**Hand-over after the customer visit: tracked robot with a manipulator arm**

The buyer outfits response vehicles for police bomb-disposal units. Each unit has its own tools, radio plan and van, so the buyer adds those and trains the crew. The robot goes up to suspect items so that no person has to. It picks them up, carries them over broken ground without hard jolts, or works on them where they lie. They may be on the ground, on a car's roof or behind a car's sill.

- Volume: 30 a year.
- Stowed: no more than 1.8 m long and 1.4 m high, through a 950 mm gateway. No more than 650 kg, for the van's lift.
- Driving: 1.3 m/s on the flat, straight up a 30° slope with the arm stowed, turning on the spot on concrete. At least 110 mm clear under the body.
- Arm: hold 10 kg stretched out level, 1.9 m ahead of the tracks. Work up to 150° to either side without moving the tracks.
- Hand: grip things up to 200 mm wide. The buyer's own tools fit an ISO 9409-1-50-4-M6 face, so the wrist must offer one.
- Supply: 48 V on board, for a two-hour mission of which about a quarter is driving.
- Weather: IP65, mud, and fording 300 mm of water.
- Safety: a stop within reach of someone standing beside it. On a stop or loss of power, the arm and tracks must hold where they are. A dead robot must be towable, with 24 V from the towing vehicle.
- The operator works by radio and must see the way ahead, the surroundings and the grip.

Our shop mills, turns, cuts, folds, welds and paints. Regular suppliers offer castings, forgings, mouldings, extrusions, printed parts, gears, springs, rubber, heat treatment, plating and circuit boards.

---

**What the brief asks in numbers**

I design for 560 kg.

- On a 30° slope each track pulls 560 × 9.81 × 0.5 / 2 = 1,370 N.
- The arm's pivot stands 376 mm behind the front of the tracks, so the arm needs 1,900 + 376 = 2,276 mm from pivot to jaw tips.

**Folding a long arm onto a short robot**

1. *Three links, not two.* The hand is 624 mm from wrist axis to jaw tips. Two links of (2,276 − 624) / 2 = 826 mm would reach. Folded back at 35° and forward again, they would leave the jaws against the front edge of the turret plate. Links of 800, 620 and 500 mm hang the hand ahead of the hull. The extra bend and short last link also help behind a car's sill. Reach is 2,544 mm from the shoulder.

2. *A turret under the arm.* A crossed roller ring, 160 × 295 × 35, gives ±170°. A frame of two bulkheads carries it down into the hull.

3. *A shoulder held on both sides.* The near support takes the torque. The far one carries only a 150 × 176 bearing that can slide, so the two don't fight each other.

**Joints that hold 10 kg at full stretch**

4. *Strain wave drives with frameless motors, 160:1.* At the elbow about 415 N·m must be lifted. At an efficiency of 0.7 that takes 3.7 N·m from the motor. A worm of the same ratio at about 0.4 would take 6.5 N·m, and a heavier motor out on the arm.

The payload acts 2,477 mm from the shoulder: 10 × 9.81 × 2.477 = 243 N·m. The arm's own share is an estimate until the links are weighed.

| Joint | Needed, N·m | Motor × 160 × 0.7 | Reducer, average |
|---|---|---|---|
| Shoulder | about 811 | 918 | 1,096 |
| Elbow | about 415 | 515 | 586 |
| Second elbow | about 205 | 269 | 281 |
| Wrist pitch | about 86 | 118 | 140 |

- Wrist roll gives 47 N·m, enough for 10 kg held 0.4 m off its axis.
- The turret gives 400 N·m, 600 at the peak. Its reducer allows 160 × 73/18 = 649.

5. *Box tubes of 6061 with plugs screwed and dowelled in.* At its dowelled root the upper arm's 120.65 × 101.6 × 4 tube sees about 15 MPa from 811 N·m. The window for the servo drive lies in a side wall, on the neutral axis, where it costs little stiffness. At the shoulder's peak of 1,530 N·m the root dowels press on the tube's wall with 180 MPa.

**A hand that also comes off**

6. *Two parallelogram fingers* keep the jaws parallel from 0 to 242 mm. One motor turns one link directly, and a pair of gears turns the other. Shut, each jaw presses with 47 / (2 × 0.144 × cos 6.5°) = 164 N. That lifts 10 kg if friction is at least 0.3, so the tips carry rubber pads. Mud or rain can use that up, so the drive squeezes with 80 N·m for a moment, 1.7 times its rating, and its brake, good for 0.6 × 160 = 96 N·m, then holds the jaws: 80 / (2 × 0.144 × cos 6.5°) = 280 N, enough at a friction of 0.18; to be tested on wet, muddy items, and on soft ones, which can settle and slacken between braked jaws. Four screws through the ears of the tool flange release the gripper and leave the standard face free.

**Tracks that don't jolt the load**

7. *Sprung arms.* Rigid wheels need fewer pieces, but pass every stone into the hull and the held item. Six trailing arms each carry 780 × 162/207 = 610 N, together 3.7 kN of the robot's 5.5. The front wheels take the rest.

8. *A 3 kW servo and 25:1 reducer on each side.* They give 9.6 × 25 × 0.92 = 220 N·m. The slope takes 1,370 × 0.1146 = 157 N·m plus rolling drag. At 120 rpm the twelve-tooth sprocket of 60 mm pitch gives 1.44 m/s. The drive shaft runs in two taper roller bearings, so the reducer carries torque alone.

**Keeping water out and cables whole**

9. *A welded hull with its rim at 355 mm,* above the ford, under a folded cover on a sponge seal. Shafts have lip seals; V-rings keep mud from the track drives and suspension pivots. A membrane vent lets the hull breathe.

10. *Cables outside the joints.* The trunk is 14 mm thick and the shoulder's hollow rotor shaft narrows to a bore of 7, so it can't pass. Loops with keyed plugs cross each joint on the left. Under the turret the trunk hangs in a twisting loop between two glands.

11. *Stop and supply.* The deck's stop button works a safety relay. This drops the contactor, blocks the drives and closes all nine brakes. The battery is 48 V, 70 Ah.

**How the pieces are made at 30 a year**

No piece repeats enough to justify dies or moulds.

- Hull, cover, hatches, tray: laser-cut sheet, folded where needed. Bends stay straight, and threads go through except in the bulkheads' edges.
- Suspension arms and sprockets: plasma-cut plate with machined bores. The sprocket is 450 HB wear steel, because it runs on steel cores.
- Shafts, hubs, wheels, housings: turned, with bolt circles milled.
- Supports, plugs, gripper body and links: milled 6061 with radii a cutter can reach. Drums: 6061, bored on the lathe.
- Gears: hobbed and heat-treated.
- Bought: tracks, reducers, motors, brakes, bearings, seals, dampers, battery, cameras, lamps, plugs, and the electronics except two circuit boards of our own design.

**Order of assembly**

1. Weld and paint the hull.
2. Fit the suspension, top rollers and track drives, then the tracks. Jack screws tension them.
3. Bolt in the deck plate with the turret drive, lower the cover, close the floor hatch.
4. Lower the battery, then the tray, through the 338 × 505 deck opening. Wire, test, and close the hatch.
5. Build each joint on the bench. Add ring, turret plate, shoulder, links, wrist and gripper outward.

For service, an elbow or wrist joint comes off by its plugs and the eight screws under its cone. Reaching the battery means lifting the tray first.

**Check against the brief**

- Stowed size: met. 1,603 mm long of 1,800 allowed, 1,268 high of 1,400, 820 wide for a 950 gateway.
- Mass: met by estimate, 560 kg of 650; to be weighed.
- Speed: met, 1.44 m/s against 1.3.
- Slope: motor torque met, 157 of 220 N·m, which leaves 63 for drag; track grip and tipping to be tested.
- Turning on concrete: estimated at 190 of 220 N·m; to be tested.
- Clearance: met, 126 mm under the floor hatch's screws, where 110 is asked.
- Reach: met, 2,168 mm ahead of the tracks against 1,900. Holding 10 kg in the jaws at that stretch leaves the shoulder about 12% in hand; to be tested.
- Swing: met. The turret turns ±170° for the ±150° needed, but close to the rear the arm must be lifted over the mast.
- Grip width: met, 242 mm for items of 200. Tool face: met for tools that centre in the 31.5 mm recess. Those that centre on the standard's 63 mm rim don't fit the 76 mm flange; if the buyer has any, the flange must change.
- Supply: 48 V met. Two hours allow an average of 3.36 / 2 = 1.68 kW; to be tested.
- IP65, mud and fording: to be tested. The pilot lamp sits at 220 mm, below the ford's surface, so it is a type sealed for immersion, IP67.
- Stop and holding: provided; to be tested. The button lies 280 mm in from the left track's edge, 540 from the right's. The shoulder's brake holds 12 × 160 = 1,920 N·m against 811. On the slope each track motor's brake must hold 157 / 25 = 6.3 N·m, a rating still to be specified.
- Towing: two lugs, and a 24 V socket that lifts the track brakes; to be tested.
- Jolts, work on the ground, on a roof and behind a sill, the radio link and camera views: to be tested.
- Volume: processes suit it; not costed.

Trade-offs, and what they leave open:

- The outside cable loops can snag. Beyond the trunk's one clip on the far support, they need guards or guides, which aren't in the model yet.
- With the arm stretched, the turret's rated torque would be used up on a cross slope of about 30°, and the robot could tip from about 22°. With the tilt sensor on the tray, the controller must therefore keep the arm drawn in beyond 10°; this costs reach on hillsides, and the buyer has yet to be asked whether that will do.
- Both tracks at full rating draw the battery's whole 150 A and leave none for arm and controls, so the two track drives need a shared current limit.
- The front recoil springs hold 280 N·m against a peak of 260, so the idlers give way to a hard blow. The springs' tolerance can use up that margin, so their collars must be set by measured force.
- Near shut, the grip drive is limited to 80 N·m to spare the links.

**Keeping a stretched arm from tipping the robot**

Stretched level to one side with 10 kg, the arm pulls the robot over with about 811 N·m. Tracks, running gear, hull and battery, about 350 kg, lie 0.24 m up on average. With the other 220 kg, load included, all taken at the shoulder's height, the centre of gravity is no higher than (350 × 0.24 + 220 × 0.727) / 570 = 0.43 m.

On a cross slope of 10° the weight then holds 570 × 9.81 × (0.335 × cos 10° − 0.43 × sin 10°) = 1,427 N·m about the middle of the lower track, 1.8 times the arm's pull. At about 22° it holds no more than that pull. So beyond 10° of tilt the controller must let the arm only draw in, and let the tracks drive only with the arm folded; to be checked on the weighed robot.

design.py (build123d, millimetres) builds the pieces and their assembly, and ends with product, the parts list, where each made piece names the folder of its shop programs. Its other words: bodies: what moves as one, the first standing still; joins: how the copies of a body hold; joints: a tree, each at 0 in the pose drawn; stops: copies that meet at the end of a range; loops: pins that close a linkage; couples: gears, screws, belts and cables; springs: their two ends; cables: drawn only; order: each copy with the way it comes from, and how far; show: about six seconds of the product at work; bends: pressed aside as the other moves; yearly: how many are made in a year; spec: the ratings, loads, sizes and flows of such a product; drives: what moves each axis; tools: tool points with their payload; tolerances: datums, sizes and fits that matter, by piece. Part 1 of 6:

FILE: design.py
"""Tracked disposal robot with a six-axis arm. Millimetres and degrees; the nose points to -y."""

import functools
import math
from collections import defaultdict
from dataclasses import dataclass

from build123d import *


# ---------------------------------------------------------------- standard parts
PITCH = {3: 0.5, 4: 0.7, 5: 0.8, 6: 1, 8: 1.25, 10: 1.5, 12: 1.5, 14: 2, 16: 1.5, 20: 1.5, 22: 1.5, 24: 1.5, 25: 1.5, 27: 1.5, 32: 1.5, 33: 1.5, 35: 1.5, 40: 1.5}
CLEARANCE = {3: 3.6, 4: 4.5, 5: 5.5, 6: 6.6, 8: 9, 10: 11, 14: 15.5}
COUNTERBORE = {3: 6.5, 4: 8, 5: 10, 6: 11, 8: 15, 10: 18}
CAP_HEAD = {3: (5.5, 2.5), 4: (7, 3), 5: (8.5, 4), 6: (10, 5), 8: (13, 6), 10: (16, 8), 14: (21, 12)}  # ISO 4762: head, key
BUTTON_HEAD = {3: (5.7, 2), 4: (7.6, 2.5), 5: (9.5, 3), 6: (10.5, 4), 8: (14, 5)}  # ISO 7380: head, key
CIRCLIP = {12: (11.5, 1, 1.1), 15: (14.3, 1, 1.1), 20: (19, 1.2, 1.3), 25: (23.9, 1.2, 1.3), 30: (28.6, 1.5, 1.6)}  # DIN 471: groove, thickness, groove width
KEYS = {12: (4, 4, 2.5), 15: (5, 5, 3), 20: (6, 6, 3.5), 25: (8, 7, 4), 35: (10, 8, 5), 42: (12, 8, 5)}  # DIN 6885: width, height, depth in the shaft
GLANDS = {12: (15, 20, 4, 6.5), 16: (19, 24, 6, 10), 20: (24, 26, 6, 14)}  # across flats, height, thread length, bore
CONNECTORS, SOCKET_STUD, SOCKET_H = {16: (20, 34, 12), 20: (25, 38, 30), 25: (31, 40, 40), 32: (38, 48, 63)}, 7, (4, 13)  # by thread: diameter, height with the plug, amperes; heights of flange and coupling thread
BALL_BEARINGS = {"6802": (15, 24, 5), "6803": (17, 26, 5), "6903": (17, 30, 7), "6805": (25, 37, 7), "6006": (30, 55, 13), "3205": (25, 52, 20.6)}
WAVE_WASHERS = {24: (19.8, 0.3, 1.3, 35), 26: (21.4, 0.3, 1.4, 40), 30: (24.7, 0.4, 1.5, 45), 37: (30.6, 0.4, 1.8, 60), 55: (46.2, 0.6, 2.5, 105)}  # by the bearing's outside: bore, thickness, working height, newtons
RACE_GAP, RACEWAY, RACE_PLAY = 0.5, 0.6, 0.04  # between a bearing's rings, on the diameter; depth of the inner ring's groove, and the play in it
P_CLIP_D, P_CLIP_W, P_CLIP_T, P_CLIP_LINER, P_CLIP_BEND = 14, 12, 0.8, 1.5, 1.5  # cable; the band's width and thickness; rubber under it; bend of the upper leg
P_CLIP_HOLE, P_CLIP_HX, P_CLIP_END, P_CLIP_RUN, P_CLIP_ARC, P_CLIP_WIDE = 5.3, 14, 20, 6.48, 292, 14.4  # screw hole; screw and legs' end from the cable; the rubber's straight, arc and width
NIPPLE_D, NIPPLE_DEEP, NIPPLE_AF, NIPPLE_BODY, NIPPLE_HEAD = 6, 5.5, 7, 3, 6.5  # DIN 71412 A: thread and its length, hexagon and its height, bead
PRESS, HUB_PRESS, BUSH_PRESS = 0.06, 0.08, 0.04  # interference of an axle and a hub in their arm, and of a bush as it is sold
PLAY = 0.04  # taken off a spigot or a running journal
SEAT = 0.02  # interference of a dowel or a bearing's seat; the joints' slim bearings take half
DRILL_POINT = 118
FOAM_T, FOAM_GAP = 3, 2  # sealing tape, free and squeezed

# ---------------------------------------------------------------- hull and cover
COVER_T, COVER_BEND, COVER_SEAM = 2.66, 3, 0.4
COVER_HALF_W, COVER_FRONT, COVER_REAR = 245, -565, 545
COVER_HEM_Z, COVER_SHOULDER_Z, DECK_Z, COVER_INSET = 333, 470, 568, 46
SIDE_T, BELLY_T, BELLY_BEND = 9.53, 4.76, 6
FRAME_T = 12.7  # bulkheads, whose edges are tapped M8, floor bars and tow lugs
RIM_GAP = 5  # all round between the two weldments, cover and hull, which may each be 2 off size
HULL_X = COVER_HALF_W - COVER_T - RIM_GAP
HULL_INNER_X = HULL_X - SIDE_T
NOSE_Y, STEP_Y = COVER_FRONT + COVER_T + RIM_GAP, COVER_REAR - COVER_T - RIM_GAP
TAIL_Y, TAIL_CHAMFER, TAIL_Z = 665, 35, 325
BELLY_Z, CHIN_Z, CHIN_Y = 135, 228, -506
RIM_Z = 355  # the hull's rim stands inside the cover, above the wading depth
FLOOR_Z = BELLY_Z + BELLY_T
COVER_SCREW_Z, COVER_SCREW_X, COVER_SCREW_YS = 342, 145, (-400, -78, 190, 460)
RIM_SEAL, PACKER = (9, 7.5), (14, 3.5)  # D profile above the screws: width, free height; slotted packer: width, reach over its screw
OPENING_HALF_W, OPENING_YS, HATCH_SCREW_OUT, HATCH_LAP, HATCH_T = 169, (-36, 469), 14, 22, 3.04  # battery, tray and track motors come out through the deck
RIVET_HOLE, RIVET_HEAD, RIVET_HEAD_T, RIVET_L, HATCH_FOAM_T = 7, 10, 1, 17, 1.5  # the hatch is screwed down on the heads of M5 rivet nuts
HATCH_Z = DECK_Z + RIVET_HEAD_T
HATCH_TOP = HATCH_Z + HATCH_T
LAMP_X, LAMP_Z, LAMP_D, LAMP_SCREWS = 149, 386, 52, 88
PANEL = {"Release socket": (-45, 285, 22), "Isolator": (45, 285, 24), "Charging socket": (45, 220, 20), "Power lamp": (-45, 220, 16)}  # x, z, thread
PANEL_BEHIND = 45
STOP_AT, STOP_THREAD = (130, 160), 22  # on the hatch, in reach from beside the track
VENT_AT, VENT_THREAD, VENT_HEAD, VENT_NUT = (130, 80), (12, 10), (17, 7), (17, 5)  # on the hatch, it lets the sealed hull breathe: thread and its length; head and nut: across flats, height
TOW_X, TOW_ZS, TOW_REACH, TOW_HOLE = 85, (180, 318), 50, 22  # two lugs for a shackle, which also guard the rear panel
FLOOR_OPENING, FLOOR_GASKET_T, GASKET_SQUEEZED = (380, 250), 2, 0.8  # turret drive, gears and lamps are reached from below; what is left of a gasket's thickness
BULKHEAD_YS, BULKHEAD_HALF_TOP, DECK_SCREW_XS = (-418, -80), 180, (-150, -60, 60, 150)
TRUNK_GLAND, TRUNK_GLAND_AT = 20, (15, 510)  # grips the arm's trunk in the rear bulkhead: thread; x, z
RAIL_YS, RAIL_W, RAIL_T, RAIL_NOTCH, MOUNT_X, MOUNT_H = (-20, 453), 40, 6.35, (34, 18), 150, 25
BATTERY, BATTERY_Y, BATTERY_FOOT, BATTERY_SCREW_X, FLOOR_BAR_W = (320, 240, 215), 123, 22, 70, 40
BATTERY_BAY, BATTERY_POST, BATTERY_PLUG, BATTERY_GRIP = (90, 46, 50), (14, 20), (22, 42), (56, 120, 32)  # recess for its plugs; socket and plug: diameter, height; recess of a handle
TRAY_T, TRAY_HALF_W, TRAY_Z = 4.76, OPENING_HALF_W - 4, RIM_Z + MOUNT_H
TRAY_WAYS, TRAY_WAY_D = ((-145, 290), (145, 290), (3, 220), (41, 220), (-72, 290), (72, 290)), 30
IO_BOARD, IO_BOARD_AT, IO_BOARD_HOLES, IO_STANDOFF, BOARD_T = (100, 70), (15, 25), (92, 62), 10, 1.6
IO_SOCKETS = {"supply": (-33, 26), "stop": (-11, 26), "coil": (11, 26), "pilot": (33, 26), "lamps": (-33, -26), "beacon": (-11, -26), "computer": (11, -26), "bus": (31, -26)}
UNITS = {  # on the tray: size and places
    "Track drive": ((110, 110, 60), ((-110, 376), (110, 376))),
    "Computer": ((150, 110, 55), ((-90, 166),)),
    "Radio": ((100, 90, 38), ((115, 205),)),
    "Turret drive": ((60, 100, 35), ((135, 70),)),
    "Converter": ((110, 80, 42), ((-110, 43),)),
    "Contactor": ((56, 56, 70), ((0, 410),)),
    "Safety relay": ((30, 100, 76), ((85, 70),)),
    "Fuse block": ((100, 60, 34), ((0, 302),)),
    "Tilt sensor": ((36, 36, 20), ((25, 172),)),
    "Arm terminals": ((70, 32, 28), ((25, 106),)),
}
UNIT_FOOT, UNIT_FOOT_T = 12, 3

# ---------------------------------------------------------------- running gear; places are (y, z)
TRACK_X, TRACK_W, TRACK_PITCH, BAND_T, LUG_H, HORN_H, CORE_DEPTH = 335, 150, 60, 12, 15, 18, 6.6
ROAD_D, IDLER_D, ROLLER_D = 120, 165, 88
AXLE_Z = BAND_T + LUG_H + ROAD_D / 2
ROAD_YS, FRONT_WHEEL, IDLER = (-70, 180, 430), (-447, AXLE_Z), (-522, 318)
ROLLER_YS, ROLLER_Z = (-40, 250), 385
SPROCKET, SPROCKET_TEETH, TOOTH_H, SPROCKET_T, SPROCKET_BORE, SPROCKET_PCD = (567, 228), 12, 19, 15.88, 60, 80
SPROCKET_ROOT = SPROCKET_TEETH * TRACK_PITCH / (2 * math.pi) - CORE_DEPTH
ARM_T, ARM_REACH, ARM_LUG = 19.05, (207, -140), (162, -84)  # axle and damper eye from the pivot
CRANK_PIVOT, CRANK_KNEE, CRANK_DAMPER_Y, CRANK_DAMPER_SLOPE = (-362, 183), (-457, 223), -280, 21
PIVOTS = [(y - ARM_REACH[0], AXLE_Z - ARM_REACH[1]) for y in ROAD_YS]
DAMPER_L, DAMPER_SEAT, DAMPER_PIN, PIN_SHOULDER, SPRING_FITTED = 165, 31, 10, 30, 105
DAMPER_TOP_Z = PIVOTS[0][1] + ARM_LUG[1] + DAMPER_L
DAMPER_YS = [y + ARM_LUG[0] for y, z in PIVOTS]
CRANK_EYE = (CRANK_DAMPER_Y - DAMPER_L * math.cos(math.radians(CRANK_DAMPER_SLOPE)), DAMPER_TOP_Z - DAMPER_L * math.sin(math.radians(CRANK_DAMPER_SLOPE)))
HULL_FACE = HULL_X - TRACK_X  # the hull's side, measured outward from the middle of the track
WHEEL_IN, WHEEL_OUT, WHEEL_HUB_OUT, WHEEL_BEARING_AT, WHEEL_CAP_D, WHEEL_CAP_PCD, WHEEL_CAP_T = 22, 58, 62, 36, 72, 62, 4
AXLE_D, WHEEL_DISH = 30, 8
IDLER_SEAT, IDLER_CLAMP, IDLER_TRAVEL, IDLER_HEAD, IDLER_JACK = 35, (52, 8), (-8, 22), (46, 30), 60  # the tensioner between the idlers: axle, its flange and nut, travel, back and half height of the crank's head, jack screw
V_RING, THRUST_WASHER, STUB_D = (54, 7), 1, 44  # pivot seal: outside, fitted width
PIVOT_D, PIVOT_HUB_D, PIVOT_SEAT_D, PIVOT_IN, PIVOT_OUT, PIVOT_CAP_T, PIVOT_CAP_PCD = 30, 85, 62, -28, 24, 10, 68
PIVOT_BUSH, STUB_PCD, STUB_FLANGE_T, STUB_PILOT = (34, 18, 42, 2), 64, 13, 20  # bush: outside, length, flange, flange thickness
BRACKET_W, BRACKET_SCREWS, BRACKET_UP, BRACKET_DOWN = 44, 22, 23, 14
CRANK_BRACKET, CRANK_BRACKET_WALLS, CRANK_SCREW_YS = (138, 40), (14, 10), (-4, 52, 108)  # behind the damper's eye, height; foot and web
ROLLER_BRACKET_Z, ROLLER_BRACKET_H, ROLLER_SCREW_YS, POST_SCREW_Y, POST_W, JACK_Y, JACK_GAP = 306, 50, (-8, 34), 10, 44, 37, 11
DRIVE_D, DRIVE_IN_D, DRIVE_PCD, DRIVE_PILOT, DRIVE_FLANGE_T, DRIVE_NOSE = 40, 35, 112, 90, 12, (88, -21)  # the housing's nose: diameter, end
TAPER_OD, TAPER_W, TAPER_AT, DRIVE_SEAL_D, DRIVE_SEAL_W = 68, 19, (HULL_FACE - 2, -55), 48, 10  # taper rollers 32008
HUB_IN, HUB_OUT, END_PLATE_T = -18, 38, 12
HUB_TAPER, HUB_DRAW = (45, 10), 2  # large end, 1 in; the shaft ends this far short, so that its M14 screw draws the hub on: 40 kN hold 600 N m
HUB_V_RING, HUB_SHROUD = (100, 11), (104, 112, 16)  # keep mud from the lip seal: outside, fitted width; inside, outside, length
REDUCER_HALF, REDUCER_W, REDUCER_NECK, TRACK_MOTOR_L = 65, 130, 85, 235
REDUCER_FLANGE = 6  # holds case and motor off the side plate


@dataclass(frozen=True)
class Strut:
    """A coil-over damper, as the robot stands on it."""

    names: tuple  # damper, spring, collar, bump rubber
    spring: tuple  # wire, outside, active coils, free length
    d: float  # thread on its body
    droop: float
    bump: float
    rubber: tuple  # bump rubber on the rod: diameter, length


# 60 N/mm, 780 N: with 400 N of tension in the tracks, the robot sinks onto these six by a third of their travel
ARM_STRUT = Strut(("Damper", "Spring", "Spring collar", "Bump rubber"), (7, 44, 8, 118), 27, 10, 20, (25, 33))
# 170 N/mm, 3200 N: it holds the crank out on the damper's stop with 280 N m. The track's peak pull of 2880 N and the front wheel's load
# ask 260, so the idler stands firm and yields only to a blow or to a stone in the track
RECOIL_STRUT = Strut(("Recoil damper", "Recoil spring", "Recoil collar", "Recoil bump rubber"), (10, 56, 6, 124), 33, 0, 12, (25, 37))


# ---------------------------------------------------------------- turret
TURRET_Y = -255
SLEW_BORE, SLEW_D, SLEW_H, SLEW_ROLLERS, SLEW_INNER_PCD, SLEW_OUTER_PCD = 160, 295, 35, 214, 184, 270
SLEW_RACE_D, SLEW_FLANGE_T, SLEW_SCREW = 240, 13, (10, 35)  # the outer ring stands on a flange, and the heads of its screws on that
DECK_PLATE_T, DECK_HOLE, DECK_GROOVE, DECK_PILOT = 22, 228, (306, 326), (301, 3, 0.2)  # the pilot's rim centres the slewing ring: outside, height, play
TURRET_SEAL = (224, 233, 2)  # groove under the turret plate: inside, outside, depth
DECK_UNDER_Z = DECK_Z - COVER_T - DECK_PLATE_T
SLEW_MODULE, SLEW_TEETH, PINION_TEETH, SLEW_GEAR_Z, SLEW_GEAR_W, SLEW_BACKLASH = 3, 73, 18, 515, 25, 0.1
PINION_SPLINE, PINION_SHOULDER, PINION_PLATE = (6, 23, 28, 6), 35, (34, 5)  # ISO 14: splines, minor, major, width, which bear 54 MPa at the peak; the plate clamps the pinion against the shoulder
PINION_X = SLEW_MODULE * (SLEW_TEETH + PINION_TEETH) / 2
BLOCK_Z, BLOCK_FLOOR, BLOCK_SCREWS, GEARBOX_PILOT, GEARBOX_PCD = 500, 12, ((-5, 62), (30, 62), (-5, -104), (30, -104)), 50, 72
BLOCK_DOWELS, DOWEL, SUPPORT_DOWEL_Y = ((12.5, 62), (12.5, -104)), (8, 20), 95  # dowel: diameter, length
PLATE_W, PLATE_L, PLATE_Z, PLATE_T = 340, 242, DECK_Z + SLEW_H + 1, 28
CABLE_ROOM, CABLE_ROOF, CABLE_TUNNEL, TRUNK_Z = 120, 4, 17, PLATE_T / 2
SHOULDER_Z = 727
SUPPORT_IN, SUPPORT_T, SUPPORT_R, SUPPORT_FOOT, SUPPORT_POCKET, SUPPORT_RIM, SUPPORT_SOLE = 114, 53, 104, 117, 28, 12, 14
SUPPORT_H = SHOULDER_Z - PLATE_Z - PLATE_T
SUPPORT_SCREW_YS, SUPPORT_SCREW_X = (-78, -26, 26, 78), SUPPORT_IN + SUPPORT_T - SUPPORT_POCKET / 2
FAR_BEARING, FAR_PLAY, FAR_FLOAT, FAR_SCREW_YS = (150, 176, 13), 0.08, 2, (-85, -67, 67, 85)  # its outer ring slides in the support, with this much play and room behind it
TRUNK_CLIP = (-25, 13)  # its screw on the far support's rear flank: below the arch, from the inner face
HUB_CAP_D, HUB_CAP_H, HUB_CAP_PCD, TRUNNION_PILOT = 106, 50, 90, 36


# ---------------------------------------------------------------- joint drives
@dataclass(frozen=True)
class Drive:
    """One size of joint drive. Its z runs from the output toward the motor. The inside is"""

    size: int
    d: float  # over the drum
    spline: tuple  # circular spline: diameter, width, bolt circle
    cup: tuple  # flexspline: pitch diameter, depth below the circular spline, boss, bore, bolt circle
    hub: tuple  # wave generator: hub diameter, height over the circular spline, bore
    tie: tuple  # through screws: thread, length, counterbore depth
    cup_screw: tuple  # thread, length
    cross: tuple  # crossed roller bearing: bore, outside, width
    seal: tuple  # lip seal: shaft, outside, width
    disc_t: float  # clamp disc
    out: tuple  # output face: bolt circle, thread, engagement, length of its pilot
    pins: tuple  # four dowels in the output face: diameter, length, circle, depth in the shaft
    motor: tuple  # stator diameter, stack, length over the windings, stator bore, rotor bore
    leads: tuple  # diameter of a phase lead, thread of the gland
    bearing: str
    shaft_bore: float
    brake: tuple  # diameter, height, bolt circle, thread
    post: tuple  # standoffs of the cover: thread, length
    ratings: tuple  # N m: reducer rated, greatest average and peak; motor; brake
    grams: tuple  # reducer, stator, rotor, brake

    pilot = property(lambda s: s.out[3])
    cross_z = property(lambda s: s.seal[2] + 3)
    drum_z = property(lambda s: s.cross_z + 2)
    disc_z = property(lambda s: s.cross_z + s.cross[2])
    cup_z = property(lambda s: s.disc_z + s.disc_t)
    boss_t = property(lambda s: int(0.084 * s.cup[0]))
    spline_z = property(lambda s: s.cup_z + s.cup[1])
    flange_z = property(lambda s: s.spline_z + s.spline[1])
    hub_z = property(lambda s: s.flange_z + s.hub[1])
    ball = property(lambda s: BALL_BEARINGS[s.bearing])
    ball_z = property(lambda s: s.hub_z + 2)
    wall_z = property(lambda s: s.ball_z + s.ball[2])
    stack_z = property(lambda s: s.wall_z + 1.5 + (s.motor[2] - s.motor[1]) / 2)
    shield_z = property(lambda s: s.wall_z + s.motor[2] + 4.5)
    brake_z = property(lambda s: s.shield_z + s.ball[2] + 1)
    wave = property(lambda s: WAVE_WASHERS[s.ball[1]])
    rear_z = property(lambda s: s.brake_z - SHIELD_LIP - s.wave[2] - s.ball[2])
    tail_z = property(lambda s: s.brake_z + s.brake[1])
    board_z = property(lambda s: s.tail_z + BOARD_STANDOFF)
    lid_z = property(lambda s: s.brake_z + s.post[1])
    post_pcd = property(lambda s: s.motor[0] + 2 * s.post[0] + 2)
    tube_d = property(lambda s: s.motor[0] + 4 * s.post[0] + 3)
    lead_r = property(lambda s: s.motor[0] / 2 - 5 if s.size > 25 else s.motor[0] / 2 - 3.5)
    gland_r = property(lambda s: max(s.lead_r - 6, 24))
    gland = property(lambda s: s.leads[1])
    cable_d = property(lambda s: GLANDS[s.gland][3])


BOARD_STANDOFF, BOARD_D, BOARD_PCD, ENCODER_PLUG, TAIL_D, TAIL_BORE, ROD_D, MAGNET_T, RING_MAGNET_D, LID_T = 6, 42, 35, 9, 12, 7, 4, 3, 18, 4
SHIM, SHIM_CRUSH = 0.3, 0.03  # room beside each ring of an output bearing; its shim is peeled to stand this much proud, so that the screws clamp the ring
SHIELD_LIP = 1.5  # behind the wave washer that preloads a rotor's bearings
CUP_PIN = (3, 12)  # dowels through the smallest flexspline, whose screws alone would slip at the peak torque
CUP_PIN_HOLE = 3.1  # in the flexspline: room for the scatter of its holes, which retaining compound fills
SIZE_50 = Drive(50, 176, (170, 22, 150), (127, 33, 80, 40, 60), (46, 9, 25), (8, 100, 8.5), (14, 30), (80, 120, 16), (90, 110, 10), 6, (60, 14, 15, 16), (10, 55, 74, 13),
                (115, 50, 63, 87, 72), (3, 20), "6006", 14, (93.5, 19, 85, 4), (4, 45), (688, 1096, 1530, 8.2, 12), (3200, 1470, 680, 900))
SIZE_40 = Drive(40, 144, (135, 17, 120), (101.6, 28.6, 64, 32, 50), (34, 7.4, 20), (6, 75, 7.5), (10, 25), (70, 100, 13), (75, 90, 8), 5, (56, 10, 11, 2), (6, 16, 65, 6),
                (100, 32, 44, 75, 62), (3, 20), "6805", 10, (83.5, 17, 76, 4), (4, 35), (382, 586, 841, 4.6, 5), (1700, 830, 335, 600))
SIZE_32 = Drive(32, 116, (110, 14, 100), (81.3, 23.8, 52, 26, 40), (31, 6.2, 15), (5, 70, 5.3), (8, 20), (60, 90, 13), (68, 80, 8), 5, (46, 8, 8, 2), (6, 16, 58, 7),
                (85, 23, 34, 63, 51), (2, 16), "6903", 7.5, (71, 19, 65, 3), (4, 35), (178, 281, 484, 2.4, 3.2), (890, 460, 190, 400))
SIZE_25 = Drive(25, 90, (85, 10, 75), (63.5, 21.8, 40, 20, 30), (25, 5.2, 15), (4, 55, 6.5), (6, 16), (40, 65, 10), (45, 55, 7), 4, (30, 6, 6, 2), (4, 14, 38, 6),
                (60, 22, 31, 43, 33), (1.6, 16), "6803", 6, (56, 14.5, 50, 3), (3, 30), (87, 140, 229, 1.05, 1.3), (420, 225, 100, 170))
SIZE_20 = Drive(20, 74, (70, 7.5, 62), (50.8, 21.3, 32, 16, 24), (21, 4.7, 12), (3, 55, 3.3), (4, 14), (30, 55, 10), (35, 45, 7), 4, (24, 4, 9, 2), (3, 10, 28, 5),
                (50, 14, 22, 35, 26), (1.6, 16), "6802", 5, (48, 14, 42, 3), (3, 30), (52, 64, 120, 0.42, 0.6), (270, 112, 49, 120))
DRIVES, RATIO, EFFICIENCY = (SIZE_50, SIZE_40, SIZE_32, SIZE_25, SIZE_20), 160, 0.7


@dataclass(frozen=True)
class Pitch:
    """A pitch joint. Its drum belongs to the outer link, whose x runs out from the axis and whose z lies along it."""

    name: str
    drive: Drive
    output_x: float  # of the drive's z = 0, from the middle of the arm
    drum_l: float
    pad: tuple  # face from the axis, height, width
    pad_screws: tuple  # thread, y, z
    cheek_t: float = 0
    cone: tuple = ()  # height, end diameter, bolt circle, thread


SHOULDER = Pitch("Shoulder", SIZE_50, -78, 186, (100, 144, 120), (10, 42, 22))
ELBOW = Pitch("Elbow", SIZE_40, -62, 110, (84, 95.25, 88.9), (8, 31, 19), 16, (42, 70, 112, 6))
KNEE = Pitch("Second elbow", SIZE_32, -54, 96, (68, 66.675, 76.2), (6, 19, 16), 14, (40, 58, 90, 5))
WRIST = Pitch("Wrist", SIZE_25, -50, 90, (75, 80, 74), (4, 31, 31), 12, (34, 46, 68, 4))


@dataclass(frozen=True)
class Link:
    """A box link from its root joint to the next."""

    name: str
    root: Pitch
    tip: Pitch
    length: float
    angle: float  # as it stands, from +y toward +z
    section: tuple  # height, width
    flange_t: float
    short: float  # the tube ends this far before the next axis
    lap: float  # the cheek lies on the tube for this length
    screw: int
    spread: float  # of the cheek's outer screws and its dowels from the middle
    pin: tuple  # the cheek's dowels: diameter, length
    root_pin: tuple  # two in each side of the root's tenon carry the joint's peak torque, at 180 MPa on the tube's wall
    drive_at: float
    socket_xs: tuple  # trunk in, motor, second cable, trunk out
    motor_plug: int  # its thread

    start = property(lambda s: s.root.pad[0] + s.flange_t)
    end = property(lambda s: s.length - s.short)
    root_holes = property(lambda s: [(s.start + x, k * s.section[0] * 0.28) for x in (16, TENON - 11) for k in (-1, 0, 1)])
    root_pins = property(lambda s: [(s.start + (TENON + 5) / 2, k * s.spread) for k in (-1, 1)])
    tip_holes = property(lambda s: [(s.end - x, k * s.spread) for x in (14, s.lap - 14) for k in (-1, 0, 1)])
    drive_holes = property(lambda s: [(s.drive_at + x, y) for x, y in (NAME_PLATE_HOLES if s is MIDDLE_LINK else DRIVE_HOLES if s is UPPER_ARM else DRIVE_HOLES[:3])])
    pin_holes = property(lambda s: [(s.end - s.lap / 2, k * s.spread) for k in (-1, 1)])
    under_holes = property(lambda s: [(s.end - x, 0) for x in (12, s.lap - 16)])
    sockets = property(lambda s: list(zip(s.socket_xs, (25, s.motor_plug, 16, 25))))
    lid_z = property(lambda s: s.section[1] / 2 + GASKET_SQUEEZED * LINK_GASKET_T)
    plug_wall = property(lambda s: 1.5 * s.screw + 2)

    def in_lid(self, x):
        return abs(x - self.drive_at) < LINK_WINDOW[0] / 2

    def socket_z(self, x):
        return self.lid_z + LINK_LID[2] if self.in_lid(x) else self.section[1] / 2


TENON_PLAY = 0.4  # for the tolerance of the tube as it is sold
TUBE_WALL, TENON, PLUG_LIP, END_DISC_T, ARM_DRIVE = 4, 62, 5, 3.04, (160, 50, 28)
PLUG_FLOORS = {SHOULDER: 15, ELBOW: 12, KNEE: 13}  # of the root plugs, under the heads of the pads' screws
NAME_PLATE, NAME_PLATE_HOLES, DRIVE_HOLES = (180, 46, 1.21), [(x, y) for x in (-74, 74) for y in (-16, 16)], [(x, y) for x in (0, 20) for y in (-18, 0, 18)]
LINK_WINDOW, LINK_LID, LINK_LID_SCREWS, LINK_GASKET_T = (166, 40), (192, 64, 4.76), (90, 26), 1.5  # a lid over each link's drive, on the left
UPPER_ARM = Link("Upper arm", SHOULDER, ELBOW, 800, 35, (120.65, 101.6), 16, 205, 62, 8, 44, (12, 28), (12, 28), 375, (205, 315, 435, 515), 32)
MIDDLE_LINK = Link("Middle link", ELBOW, KNEE, 620, 181, (95.25, 88.9), 6, 92, 58, 6, 34, (10, 24), (10, 24), 305, (168, 285, 237, 340), 32)
FOREARM = Link("Forearm", KNEE, WRIST, 500, 180, (66.675, 76.2), 6, 66, 46, 5, 21, (6, 20), (8, 20), 265, (243, 200, 325, 287), 20)
LINKS, WRIST_ANGLE = (UPPER_ARM, MIDDLE_LINK, FOREARM), 270
ROLL_L, ROLL_D, ROLL_FLANGE_T, ROLL_COLLAR, ROLL_BLEND, ROLL_GLAND_Z, WRIST_ROOM = 124, 80, 6, (94, 32, 44), 7, 72, (62, 22)
ROLL_PIN, ROLL_PIN_AT, SPIGOT_LEAD = (4, 14), (22.5, 36), 0.5  # the wrist's pad centres the roll drum on a spigot with an O-ring, and clocks it by a dowel
ROLL_SPOT, GRIP_BOSS = (18.5, 38.8), (24, 39)  # flats on which the glands seal: size, distance from the axis
ROLL_PORT_Z, GRIP_PORTS, SHOULDER_PORT = 92, ((60, 32), (0, 88), (90, 88)), (112, 168)  # screws that close grease and leak test ports: angle, z
CLIP_SCREWS, LINK_CLIP_SCREWS = ((88, 34), (88, 61)), ((338, -29), (338, 29))  # close the threads for a tool's cable clips on the shoulder's pad and the middle link
GREASE_PORTS = {"Elbow": (270, 50), "Second elbow": (300, 48)}  # nipples over the reducers, between the through screws: angle, z
TOOL_FLANGE_D, TOOL_FLANGE_T, TOOL_PCD, TOOL_RECESS, TOOL_RECESS_DEPTH = 76, 16, 50, 31.5, 10  # ISO 9409-1-50-4-M6; 6 of the recess are free under the screws' heads
TOOL_EAR, GRIPPER_SCREWS = (116, 44, 10), (50, 14)  # the flange's ears, through which the gripper is screwed on from above

# ---------------------------------------------------------------- gripper; x across, y up from its top face, z forward
GRIP_OUTLINE, GRIP_BACK, GRIP_FLOOR, GRIP_OUTPUT, GRIP_TOP_T = ((94, 0, 34), (94, -70, 4), (50, -116, 4)), -40, -30, 26, 11
GRIP_MODULE, GRIP_TEETH, GRIP_BACKLASH = 1.5, 48, 0.06
GRIP_GEAR = (GRIP_MODULE * GRIP_TEETH / 2, -50)
GRIP_OFFSET, GRIP_LINK_L, GRIP_LINK_T, GRIP_SHUT, GRIP_SWING, GRIP_PIN, IDLE_PIN = (-13, -50), 144, 24, 6.5, 66, 8, 10
LINK_JOURNAL = (15, 0.5, 0.03)  # carries the driven link in the body's back wall: collar, room at its ends, interference in the link
LINK_BUSH_PLAY = 0.05  # over the nominal bore of the gripper's bushes, which a mandrel sizes once they are pressed in, so that they run on m6 pins
GRIP_SCREWS = ((-82, -36), (82, -36), (-6, -110), (6, -110), (0, -6))
GRIP_PIVOT = (GRIP_GEAR[0] + GRIP_OFFSET[0], GRIP_GEAR[1] + GRIP_OFFSET[1])
KNUCKLE = (GRIP_GEAR[0] + GRIP_LINK_L * math.sin(math.radians(GRIP_SHUT)), GRIP_GEAR[1] - GRIP_LINK_L * math.cos(math.radians(GRIP_SHUT)))
FINGER_T, FINGER_END, FINGER_SOLE, JAW_T, JAW_END, JAW_SCREW_XS, PAD_T, PAD_L = 50, -268, 15.5, 56, -409, (13, 30), 2, 26
FINGER_SCREWS, JAW_TIP_SCREW = ((32, -228), (47, -228)), (13, -399)  # close the threads for a tool holder, each on one face
FINGER_SLOT = (62, -238, 53.5)  # for the links: its back, where it steps in
BRACKET_T, STALK_FOOT, STALK_ANGLE, STALK_L, STALK_W = 6.35, ((-41, -20), (-41, 6)), 30, 112, (14, 9)  # the wrist camera's stalk: y and z of its screws; it rises from the front one, and tapers
EYE_CAN, EYE_BAND, EYE_DOME, EYE_CAP = (50, 21, 8), (58, 31, 3), (44, 43, 10), (16, 48, 2)  # wrist camera: diameter, top and edge radius of each step
EYE_LUG, EYE_SCREW_GAP, EYE_FROM_TIP, EYE_LENS = (8, 12), 11, (-19, 36), (22, 16)  # the lug's thickness and width; y and z of the underside's middle from the last screw; bezel and glass
EYE_PLUG = (8, 18, 43.5)  # diameter, reach to the rear, height
JUNCTION, JUNCTION_AT, JUNCTION_SCREWS = (28, 44, 35), (73, -4), ((8, -17), (8, 17))

# ---------------------------------------------------------------- mast and fittings
MAST_AT, MAST_D, MAST_WALL, MAST_FOOT, MAST_TOP_Z, MAST_SPIGOT = (-142, 437), 41.275, 3, (72, 5, 58), 928, 30
MAST_HEAD, MAST_GLAND_Z, PAN_SCREWS, PAN_H, TILT_H = (84, 92, 46), 36, 56, 22, 108
PAN_HEAD, YOKE_W, MAST_CAMERA, MAST_LENS = (76, 50), 66, (58, 76, 50), (42, 42)  # square and height; the lens: diameter, reach from the tilt axis
TILT_INLET = (20, 14)  # the lead comes in through the hollow left trunnion, so that the camera tilts clear of it: diameter and length of its boss
BEACON_AT, BEACON_D, BEACON_H, BEACON_PCD = (-70, 325), 76, 140, 92
ANTENNA_AT, ANTENNA_H = (90, 410), 176

UP, DOWN = (Align.CENTER, Align.CENTER, Align.MIN), (Align.CENTER, Align.CENTER, Align.MAX)


# ================================================================ sketches and features that many pieces use
def polar(r, angle):
    return r * math.cos(math.radians(angle)), r * math.sin(math.radians(angle))


def circle_of(pcd, count, start=0):
    return [polar(pcd / 2, start + 360 * k / count) for k in range(count)]


def square_of(x, y):
    return [(a * x, b * y) for a in (-1, 1) for b in (-1, 1)]


def anticlockwise(corners):
    area = sum(a[0] * b[1] - a[1] * b[0] for a, b in zip(corners, [*corners[1:], corners[0]]))
    return list(corners if area > 0 else corners[::-1])


def outline(*corners, plane=Plane.XY):
    """A polygon through (x, y) or (x, y, radius)."""
    with BuildSketch(plane) as sketch:
        Polygon(*[c[:2] for c in anticlockwise(corners)], align=None)
        for x, y, radius in (c for c in corners if len(c) > 2):
            fillet(sketch.vertices().sort_by_distance((x, y, 0))[0], radius)
    return sketch.sketch


def mirrored(*corners):
    """The corners of a right half, followed by those of the left."""
    return [*corners, *[(-c[0], *c[1:]) for c in corners[::-1]]]


def half_section(*corners, edge=0.5):
    """Half the section of a round piece, through (diameter, z). Square outside corners get a lead-in chamfer."""
    points, broken = [Vector(d / 2, z) for d, z in anticlockwise(corners)], []
    for before, here, after in zip([points[-1], *points], points, [*points[1:], points[0]]):
        a, b = before - here, after - here
        if edge and here.X > 0 and abs(a.dot(b)) < 1e-6 and a.cross(b).Z < 0 and min(a.length, b.length) > 2.4 * edge:
            broken += [here + a.normalized() * edge, here + b.normalized() * edge]
        else:
            broken.append(here)
    return outline(*[(p.X, p.Y) for p in broken], plane=Plane.XZ)


def steps(start, *lengths):
    """Corners of a stepped diameter from z = start, given (diameter, z where it ends)."""
    ends = [start, *[z for d, z in lengths]]
    return [corner for (d, z), low in zip(lengths, ends) for corner in ((d, low), (d, z))]


def turned(start, outside, inside=None, edge=0.5):
    """Half section from the steps of the outside and of the bore."""
    return half_section(*steps(start, *outside), *steps(start, *(inside or [(0, outside[-1][1])]))[::-1], edge=edge)


def bar(a, ra, b, rb):
    """Two circles and the tangents between them."""
    turn, lean = math.degrees(math.atan2(b[1] - a[1], b[0] - a[0])), math.degrees(math.acos((ra - rb) / math.dist(a, b)))
    rim = [Vector(p) + Vector(polar(r, turn + t)) for p, r, t in ((a, ra, -lean), (b, rb, -lean), (b, rb, 0), (b, rb, lean), (a, ra, lean), (a, ra, 180))]
    with BuildSketch() as sketch:
        with BuildLine():
            Line(rim[0], rim[1])
            ThreePointArc(rim[1], rim[2], rim[3])
            Line(rim[3], rim[4])
            ThreePointArc(rim[4], rim[5], rim[0])
        make_face()
    return sketch.sketch


def hollow_corners(sketch):
    """The sharp inside corners of a sketch."""
    face = sketch.faces()[0]
    inside = lambda v: sum(face.is_inside((v.X + x, v.Y + y, 0)) for x, y in circle_of(0.4, 72, 1.3))
    return [v for v in face.outer_wire().vertices() if inside(v) > 38]


def folded(path, t, radius, plane=Plane.XY):
    """Section of a sheet whose outside follows path, turning left at each bend."""
    points = [Vector(p) for p in path]
    normals = [Vector(0, 0, 1).cross(b - a).normalized() for a, b in zip(points, points[1:])]
    inner = [p + (m + n) * (t / (1 + m.dot(n))) for p, m, n in zip(points, [normals[0], *normals], [*normals, normals[-1]])]
    bent = lambda row, r: [(p.X, p.Y, r) if 0 < k < len(row) - 1 else (p.X, p.Y) for k, p in enumerate(row)]
    return outline(*bent(points, radius + t), *bent(inner, radius)[::-1], plane=plane)


def gear_outline(module, teeth, backlash):
    """Involute teeth of 20 degrees, the first on +x."""
    pitch_r, involute = module * teeth / 2, lambda a: math.tan(a) - a
    base, root, tip = pitch_r * math.cos(math.radians(20)), pitch_r - 1.25 * module, pitch_r + module
    half = lambda r: math.degrees((math.pi * module / 2 - backlash) / (2 * pitch_r) + involute(math.radians(20)) - involute(math.acos(min(base / r, 1))))
    low = max(base, root)
    radii = [low + (tip - low) * k / 4 for k in range(5)]
    with BuildSketch() as sketch:
        with BuildLine():
            for k in range(teeth):
                mid, following = 360 * k / teeth, 360 * (k + 1) / teeth
                for side in (-1, 1):
                    Spline(*[polar(r, mid + side * half(r)) for r in radii])
                    if low > root:
                        Line(polar(root, mid + side * half(low)), polar(low, mid + side * half(low)))
                RadiusArc(polar(tip, mid - half(tip)), polar(tip, mid + half(tip)), -tip)
                RadiusArc(polar(root, mid + half(low)), polar(root, following - half(low)), -root)
        make_face()
    return sketch.sketch


def facing(normal, at=0):
    """The plane of a face with that normal at that coordinate; points on it are the other two coordinates, in their order."""
    return normal[0] == "+", "xyz".index(normal[1]), at


def drill(face, points, d, depth):
    """Holes into a face."""
    forward, axis, at = face
    normal = [(1 if forward else -1) * (k == axis) for k in range(3)]
    with Locations(*[Plane((*p[:axis], at, *p[axis:]), z_dir=normal).location for p in points]):
        Cylinder(d / 2, depth, align=DOWN, mode=Mode.SUBTRACT)


def tap(face, points, m, engaged):
    """Blind threads, 3.5 pitches deeper than their screws reach."""
    drill(face, points, m, engaged + 3.5 * PITCH[m])


def dowel_hole(face, points, d, depth):
    """Blind holes that end in the drill's point."""
    forward, axis, at = face
    normal = [(1 if forward else -1) * (k == axis) for k in range(3)]
    drill(face, points, d, depth)
    with Locations(*[Plane((*p[:axis], at, *p[axis:]), z_dir=normal).offset(-depth).location for p in points]):
        Cone(0, d / 2, d / 2 / math.tan(math.radians(DRILL_POINT / 2)), align=DOWN, mode=Mode.SUBTRACT)


def counterbore(face, points, m, sink, depth):
    drill(face, points, CLEARANCE[m], depth)
    drill(face, points, COUNTERBORE[m], sink)


def radial(d, spots):
    """Places on a round face, each (angle, z), their z outward."""
    return [Plane((*polar(d / 2, angle), z), z_dir=(*polar(1, angle), 0)).location for angle, z in spots]


def ports(places, m, depth):
    with Locations(*places):
        Cylinder(m / 2, depth, align=DOWN, mode=Mode.SUBTRACT)


def key_seat(d, z, length):
    """DIN 6885 seat on the +x side of a shaft, its middle at z."""
    width, height, depth = KEYS[d]
    with BuildSketch(Plane.YZ.offset(d / 2 - depth)) as seat:
        with Locations((0, z)):
            SlotOverall(length, width, rotation=90)
    extrude(seat.sketch, height, mode=Mode.SUBTRACT)


def keyway(d, z0, z1):
    """DIN 6885 keyway on the +x side of a bore."""
    width, height, depth = KEYS[d]
    with Locations((0, 0, z0)):
        Box(d / 2 + height - depth + 0.3, width, z1 - z0, align=(Align.MIN, Align.CENTER, Align.MIN), mode=Mode.SUBTRACT)


def plain_ring(bore, outside, z0, z1, edge=0.3):
    with BuildPart() as ring:
        revolve(turned(z0, [(outside, z1)], [(bore, z1)], edge), Axis.Z)
    return ring.part


# ================================================================ hull
BELLY_PATH = [(NOSE_Y, RIM_Z), (NOSE_Y, CHIN_Z), (CHIN_Y, BELLY_Z), (TAIL_Y - TAIL_CHAMFER, BELLY_Z), (TAIL_Y, BELLY_Z + TAIL_CHAMFER), (TAIL_Y, TAIL_Z - BELLY_T)]
BATTERY_FOOT_YS = [BATTERY_Y + k * (BATTERY[1] + BATTERY_FOOT) / 2 for k in (-1, 1)]
BRACKET_Z = DAMPER_TOP_Z + (BRACKET_UP - BRACKET_DOWN) / 2


def around(centre, points):
    return [(centre[0] + x, centre[1] + y) for x, y in points]


def make_side_plate():
    """Drawn flat: x along the robot, y up."""
    with BuildPart() as plate:
        bends = [(*p, BELLY_BEND + BELLY_T) for p in BELLY_PATH[1:-1]]
        extrude(outline(BELLY_PATH[0], *bends, (TAIL_Y, TAIL_Z, 2), (STEP_Y, TAIL_Z, BELLY_BEND), (STEP_Y, RIM_Z)), SIDE_T)
        top = facing("+z", SIDE_T)
        drill(top, [SPROCKET], DRIVE_PILOT + 0.5, SIDE_T)
        drill(top, around(SPROCKET, circle_of(DRIVE_PCD, 6)), CLEARANCE[10], SIDE_T)
        for pivot in [CRANK_PIVOT, *PIVOTS]:
            drill(top, [pivot], STUB_PILOT, SIDE_T)
            drill(top, around(pivot, circle_of(STUB_PCD, 4, 45)), 10, SIDE_T)
        drill(top, [(y + k * BRACKET_SCREWS / 2, BRACKET_Z) for y in DAMPER_YS for k in (-1, 1)], CLEARANCE[10], SIDE_T)
        drill(top, [(CRANK_DAMPER_Y + dy, DAMPER_TOP_Z) for dy in CRANK_SCREW_YS], CLEARANCE[10], SIDE_T)
        drill(top, [(y + dy, ROLLER_BRACKET_Z) for y in ROLLER_YS for dy in ROLLER_SCREW_YS], CLEARANCE[10], SIDE_T)
        drill(top, [(y, COVER_SCREW_Z) for y in COVER_SCREW_YS], 5, SIDE_T)
    return plate.part


def floor_opening(margin, z):
    """The floor's opening under the turret, grown by a margin."""
    with BuildSketch(Plane.XY.offset(z)) as sketch:
        with Locations((0, TURRET_Y)):
            RectangleRounded(*[size + 2 * margin for size in FLOOR_OPENING], 12)
    return sketch.sketch


def frame_of(x, y, across, along):
    """Evenly round a rectangle of those half sizes, in that many gaps."""
    return [(x * (2 * i / across - 1), y * (2 * k / along - 1)) for i in range(across + 1) for k in range(along + 1) if i in (0, across) or k in (0, along)]


FLOOR_SCREWS = around((0, TURRET_Y), frame_of(*[size / 2 + HATCH_LAP / 2 for size in FLOOR_OPENING], 5, 3))


def make_belly():
    """Nose, floor and rear plate in one sheet."""
    with BuildPart() as belly:
        extrude(folded(BELLY_PATH, BELLY_T, BELLY_BEND, Plane.YZ), HULL_INNER_X, both=True)
        drill(*skirt_screws(0)[1], 5, BELLY_T)
        for x, z, thread in PANEL.values():
            drill(facing("+y", TAIL_Y), [(x, z)], thread, BELLY_T)
        extrude(floor_opening(0, BELLY_Z), BELLY_T, mode=Mode.SUBTRACT)
        drill(facing("-z", BELLY_Z), FLOOR_SCREWS, 5, BELLY_T)
    return belly.part


def make_floor_hatch():
    with BuildPart() as hatch:
        extrude(floor_opening(HATCH_LAP, 0), BELLY_T)
        drill(facing("-z"), FLOOR_SCREWS, CLEARANCE[5], BELLY_T)
    return hatch.part


def make_floor_gasket():
    with BuildPart() as gasket:
        extrude(floor_opening(HATCH_LAP, 0) - floor_opening(0, 0), FLOOR_GASKET_T)
        drill(facing("-z"), FLOOR_SCREWS, CLEARANCE[5], FLOOR_GASKET_T)
    return gasket.part


def make_tow_lug():
    """Drawn flat like the side plate."""
    (low, high), end = TOW_ZS, TAIL_Y + TOW_REACH
    with BuildPart() as lug:
        extrude(outline((TAIL_Y, low), (end, low + 30, 20), (end, high, 20), (TAIL_Y, high)), FRAME_T)
        drill(facing("-z"), [(TAIL_Y + TOW_REACH / 2, high - TOW_REACH / 2)], TOW_HOLE, FRAME_T)
    return lug.part


def make_rear_deck():
    with BuildPart() as deck:
        path = [(STEP_Y - BELLY_T, RIM_Z), (STEP_Y - BELLY_T, TAIL_Z - BELLY_T), (TAIL_Y, TAIL_Z - BELLY_T)]
        extrude(folded(path, BELLY_T, BELLY_BEND, Plane.YZ), HULL_INNER_X, both=True)
        drill(*skirt_screws(0)[0], 5, BELLY_T)
    return deck.part


def make_bulkhead():  # carries the arm down into the hull
    with BuildPart() as wall:
        extrude(outline(*mirrored((HULL_INNER_X, FLOOR_Z), (HULL_INNER_X, RIM_Z), (BULKHEAD_HALF_TOP, DECK_UNDER_Z))), FRAME_T)
        extrude(outline(*mirrored((165, FLOOR_Z + 50, 30), (165, RIM_Z, 30), (135, DECK_UNDER_Z - 55, 30))), FRAME_T, mode=Mode.SUBTRACT)
        tap(facing("+y", DECK_UNDER_Z), [(x, FRAME_T / 2) for x in DECK_SCREW_XS], 8, 12)
        drill(facing("-z"), [TRUNK_GLAND_AT], TRUNK_GLAND, FRAME_T)
    return wall.part


def make_tray_rail():
    with BuildPart() as rail:
        Box(2 * HULL_INNER_X, RAIL_W, RAIL_T, align=UP)
        drill(facing("+z", RAIL_T), [(-MOUNT_X, 0), (MOUNT_X, 0)], 6, RAIL_T)
        with BuildSketch():  # a straight driver passes here to the battery's screws
            with Locations(mirrored((BATTERY_SCREW_X, RAIL_W / 2))):
                SlotOverall(*RAIL_NOTCH, rotation=90)
        extrude(amount=RAIL_T, mode=Mode.SUBTRACT)
    return rail.part


def make_floor_bar():
    with BuildPart() as floor_bar:
        Box(BATTERY[0] - 40, FLOOR_BAR_W, FRAME_T, align=UP)
        drill(facing("+z", FRAME_T), [(-BATTERY_SCREW_X, 0), (BATTERY_SCREW_X, 0)], 8, FRAME_T)
    return floor_bar.part


def cover_wing(reach, half_length, short):
    """Facet and skirt of the side that lies reach out along +y; its edges end short of the cover's corners."""
    slope = math.atan2(DECK_Z - COVER_SHOULDER_Z, COVER_INSET)
    top_bend, low_bend = ((COVER_BEND + COVER_T) * math.tan(a / 2) for a in (slope, math.pi / 2 - slope))
    path = [(reach, COVER_HEM_Z), (reach, COVER_SHOULDER_Z), (reach - COVER_INSET, DECK_Z), (reach - COVER_INSET - top_bend - 1, DECK_Z)]
    facet = Plane((0, reach, COVER_SHOULDER_Z), x_dir=(-1, 0, 0), z_dir=(0, math.sin(slope), math.cos(slope)))
    low, high = low_bend + 0.2, math.hypot(COVER_INSET, DECK_Z - COVER_SHOULDER_Z) - top_bend - 0.2  # along the facet, between its bends
    wide, top = (half_length - short - along * math.cos(slope) for along in (low, high))
    narrow = half_length - COVER_INSET - top_bend - 1
    with BuildPart() as wing:
        extrude(folded(path, COVER_T, COVER_BEND, Plane.YZ), wide, both=True)
        for k in (-1, 1):
            hip = outline((k * wide, low), (k * top, high), (k * narrow, high), (k * narrow, high + 20), (k * wide, high + 20), plane=facet)
            extrude(hip, 12, both=True, mode=Mode.SUBTRACT)
    return wing.part, narrow


def opening(margin, z):
    """The deck's opening, grown by a margin."""
    with BuildSketch(Plane.XY.offset(z)) as sketch:
        with Locations((0, sum(OPENING_YS) / 2)):
            RectangleRounded(2 * (OPENING_HALF_W + margin), OPENING_YS[1] - OPENING_YS[0] + 2 * margin, 8)
    return sketch.sketch


def hatch_screws():
    front, rear = OPENING_YS
    return around((0, (front + rear) / 2), frame_of(OPENING_HALF_W + HATCH_SCREW_OUT, (rear - front) / 2 + HATCH_SCREW_OUT, 3, 5))


def skirt_screws(out):
    """The cover's screws on the tail, the nose and both sides, that far outside the hull."""
    ends, sides = mirrored((COVER_SCREW_X, COVER_SCREW_Z)), [(y, COVER_SCREW_Z) for y in COVER_SCREW_YS]
    return (facing("+y", STEP_Y + out), ends), (facing("-y", NOSE_Y - out), ends), (facing("+x", HULL_X + out), sides), (facing("-x", -HULL_X - out), sides)


HATCH_SCREWS, MAST_SCREWS, BEACON_SCREWS = hatch_screws(), around(MAST_AT, circle_of(MAST_FOOT[2], 4, 45)), around(BEACON_AT, circle_of(BEACON_PCD, 4, 45))

def make_cover():  # nose and tail lap the sides' edges; the four seams and their bend reliefs are MIG welded tight and dressed; the beads aren't drawn
    middle, half_l = (COVER_FRONT + COVER_REAR) / 2, (COVER_REAR - COVER_FRONT) / 2
    (end_wing, flat_x), (side_wing, flat_y) = cover_wing(half_l, COVER_HALF_W, 0), cover_wing(COVER_HALF_W, half_l, COVER_T + COVER_SEAM)
    with BuildPart() as cover:
        with Locations((0, middle, DECK_Z)):
            Box(2 * flat_x, 2 * flat_y, COVER_T, align=DOWN)
        with Locations((0, middle, 0)):
            for turn in (0, 180):
                add(end_wing, rotation=(0, 0, turn))
                add(side_wing, rotation=(0, 0, turn + 90))
        deck, nose = facing("+z", DECK_Z), facing("-y", COVER_FRONT)
        drill(deck, [(0, TURRET_Y)], DECK_PILOT[0] + 3, COVER_T)
        extrude(opening(0, DECK_Z), -COVER_T, mode=Mode.SUBTRACT)
        drill(deck, HATCH_SCREWS, RIVET_HOLE, COVER_T)
        drill(nose, [(k * LAMP_X, LAMP_Z) for k in (-1, 1)], LAMP_D + 0.6, COVER_T)
        drill(nose, [(k * LAMP_X + j * LAMP_SCREWS / 2, LAMP_Z) for k, j in square_of(1, 1)], CLEARANCE[4], COVER_T)
        for face, points in skirt_screws(RIM_GAP + COVER_T):
            drill(face, points, CLEARANCE[6] + 0.9, COVER_T)  # oversize, for the tolerance of folding and welding
    return cover.part


def make_rim_seal():
    """Mitred at the corners. The cover's edge rides over its round back and squeezes it by a third."""
    width, height = RIM_SEAL
    with BuildPart() as seal:
        with BuildSketch(Plane.XY.offset(RIM_Z)):
            with Locations((0, (NOSE_Y + STEP_Y) / 2)):
                Rectangle(2 * (HULL_X + height), STEP_Y - NOSE_Y + 2 * height)
                Rectangle(2 * HULL_X, STEP_Y - NOSE_Y, mode=Mode.SUBTRACT)
        extrude(amount=-width)
        fillet([edge for face in seal.faces().filter_by(Axis.Z) for edge in face.outer_wire().edges()], width / 2 - 0.5)
    return seal.part


def make_packer():
    """Its x points up: it is pushed in from the hem, astride its screw."""
    (width, over), under = PACKER, COVER_SCREW_Z - COVER_HEM_Z
    with BuildPart() as packer:
        with BuildSketch():
            add(outline((-under, -width / 2, 1), (over, -width / 2, 1), (over, width / 2, 1), (-under, width / 2, 1)))
            with Locations((over, 0)):
                SlotCenterToCenter(2 * over + 2, CLEARANCE[5], mode=Mode.SUBTRACT)
        extrude(amount=RIM_GAP)
    return packer.part


def make_hatch():
    with BuildPart() as hatch:
        extrude(opening(HATCH_LAP, 0), HATCH_T)
        under = facing("-z")
        drill(under, HATCH_SCREWS + MAST_SCREWS + BEACON_SCREWS, CLEARANCE[5], HATCH_T)
        drill(under, [MAST_AT, BEACON_AT], 30, HATCH_T)
        drill(under, [ANTENNA_AT], 12.5, HATCH_T)
        drill(under, [VENT_AT], VENT_THREAD[0] + 0.5, HATCH_T)
        drill(under, [STOP_AT], STOP_THREAD + 0.4, HATCH_T)
    return hatch.part


def make_hatch_seal():
    with BuildPart() as seal:
        extrude(opening(HATCH_LAP, 0) - opening(2, 0), HATCH_FOAM_T)
        drill(facing("-z"), HATCH_SCREWS, RIVET_HEAD, HATCH_FOAM_T)
    return seal.part


def unit_screws(size):
    return square_of(size[0] / 2 - 8, (size[1] + UNIT_FOOT) / 2)


def make_tray():
    with BuildPart() as tray:
        extrude(outline(*mirrored((TRAY_HALF_W, OPENING_YS[0] + 4, 6), (TRAY_HALF_W, OPENING_YS[1] - 4, 6))), TRAY_T)
        top = facing("+z", TRAY_T)
        drill(top, [(k * MOUNT_X, y) for k in (-1, 1) for y in RAIL_YS], CLEARANCE[6], TRAY_T)
        drill(top, TRAY_WAYS, TRAY_WAY_D, TRAY_T)
        drill(top, [p for size, places in UNITS.values() for at in places for p in around(at, unit_screws(size))], 4, TRAY_T)
        drill(top, around(IO_BOARD_AT, square_of(IO_BOARD_HOLES[0] / 2, IO_BOARD_HOLES[1] / 2)), 3, TRAY_T)
    return tray.part


def make_io_board():
    with BuildPart() as board:
        Box(*IO_BOARD, BOARD_T, align=UP)
        drill(facing("+z", BOARD_T), square_of(IO_BOARD_HOLES[0] / 2, IO_BOARD_HOLES[1] / 2), 3.2, BOARD_T)
    return board.part


# ================================================================ running gear; z of a round piece runs outward from the middle of the track
def make_wheel(d):
    """Road wheel, idler or top roller. The larger ones are dished."""
    bore, outside, width = BALL_BEARINGS["3205"]
    with BuildPart() as wheel:
        revolve(turned(WHEEL_IN, [(d, WHEEL_OUT), (WHEEL_CAP_D, WHEEL_HUB_OUT)], [(d - 14, WHEEL_BEARING_AT - 5), (outside - 7, WHEEL_BEARING_AT), (outside - SEAT, WHEEL_HUB_OUT)], 1), Axis.Z)
        if d > ROLLER_D:
            with BuildSketch(Plane.XY.offset(WHEEL_OUT)):
                Circle(d / 2 - 6)
                Circle(WHEEL_CAP_D / 2, mode=Mode.SUBTRACT)
            extrude(amount=-WHEEL_DISH, mode=Mode.SUBTRACT)
        tap(facing("+z", WHEEL_HUB_OUT), circle_of(WHEEL_CAP_PCD, 4, 45), 4, 8)
    return wheel.part


def make_wheel_cap():
    bore, outside, width = BALL_BEARINGS["3205"]
    top = WHEEL_HUB_OUT + WHEEL_CAP_T
    with BuildPart() as cap:
        revolve(turned(WHEEL_BEARING_AT + width, [(outside - 0.1, WHEEL_HUB_OUT), (WHEEL_CAP_D, top)], [(outside - 7, WHEEL_HUB_OUT), (0, top)], 0.8), Axis.Z)
        drill(facing("+z", top), circle_of(WHEEL_CAP_PCD, 4, 45), CLEARANCE[4], WHEEL_CAP_T)
    return cap.part
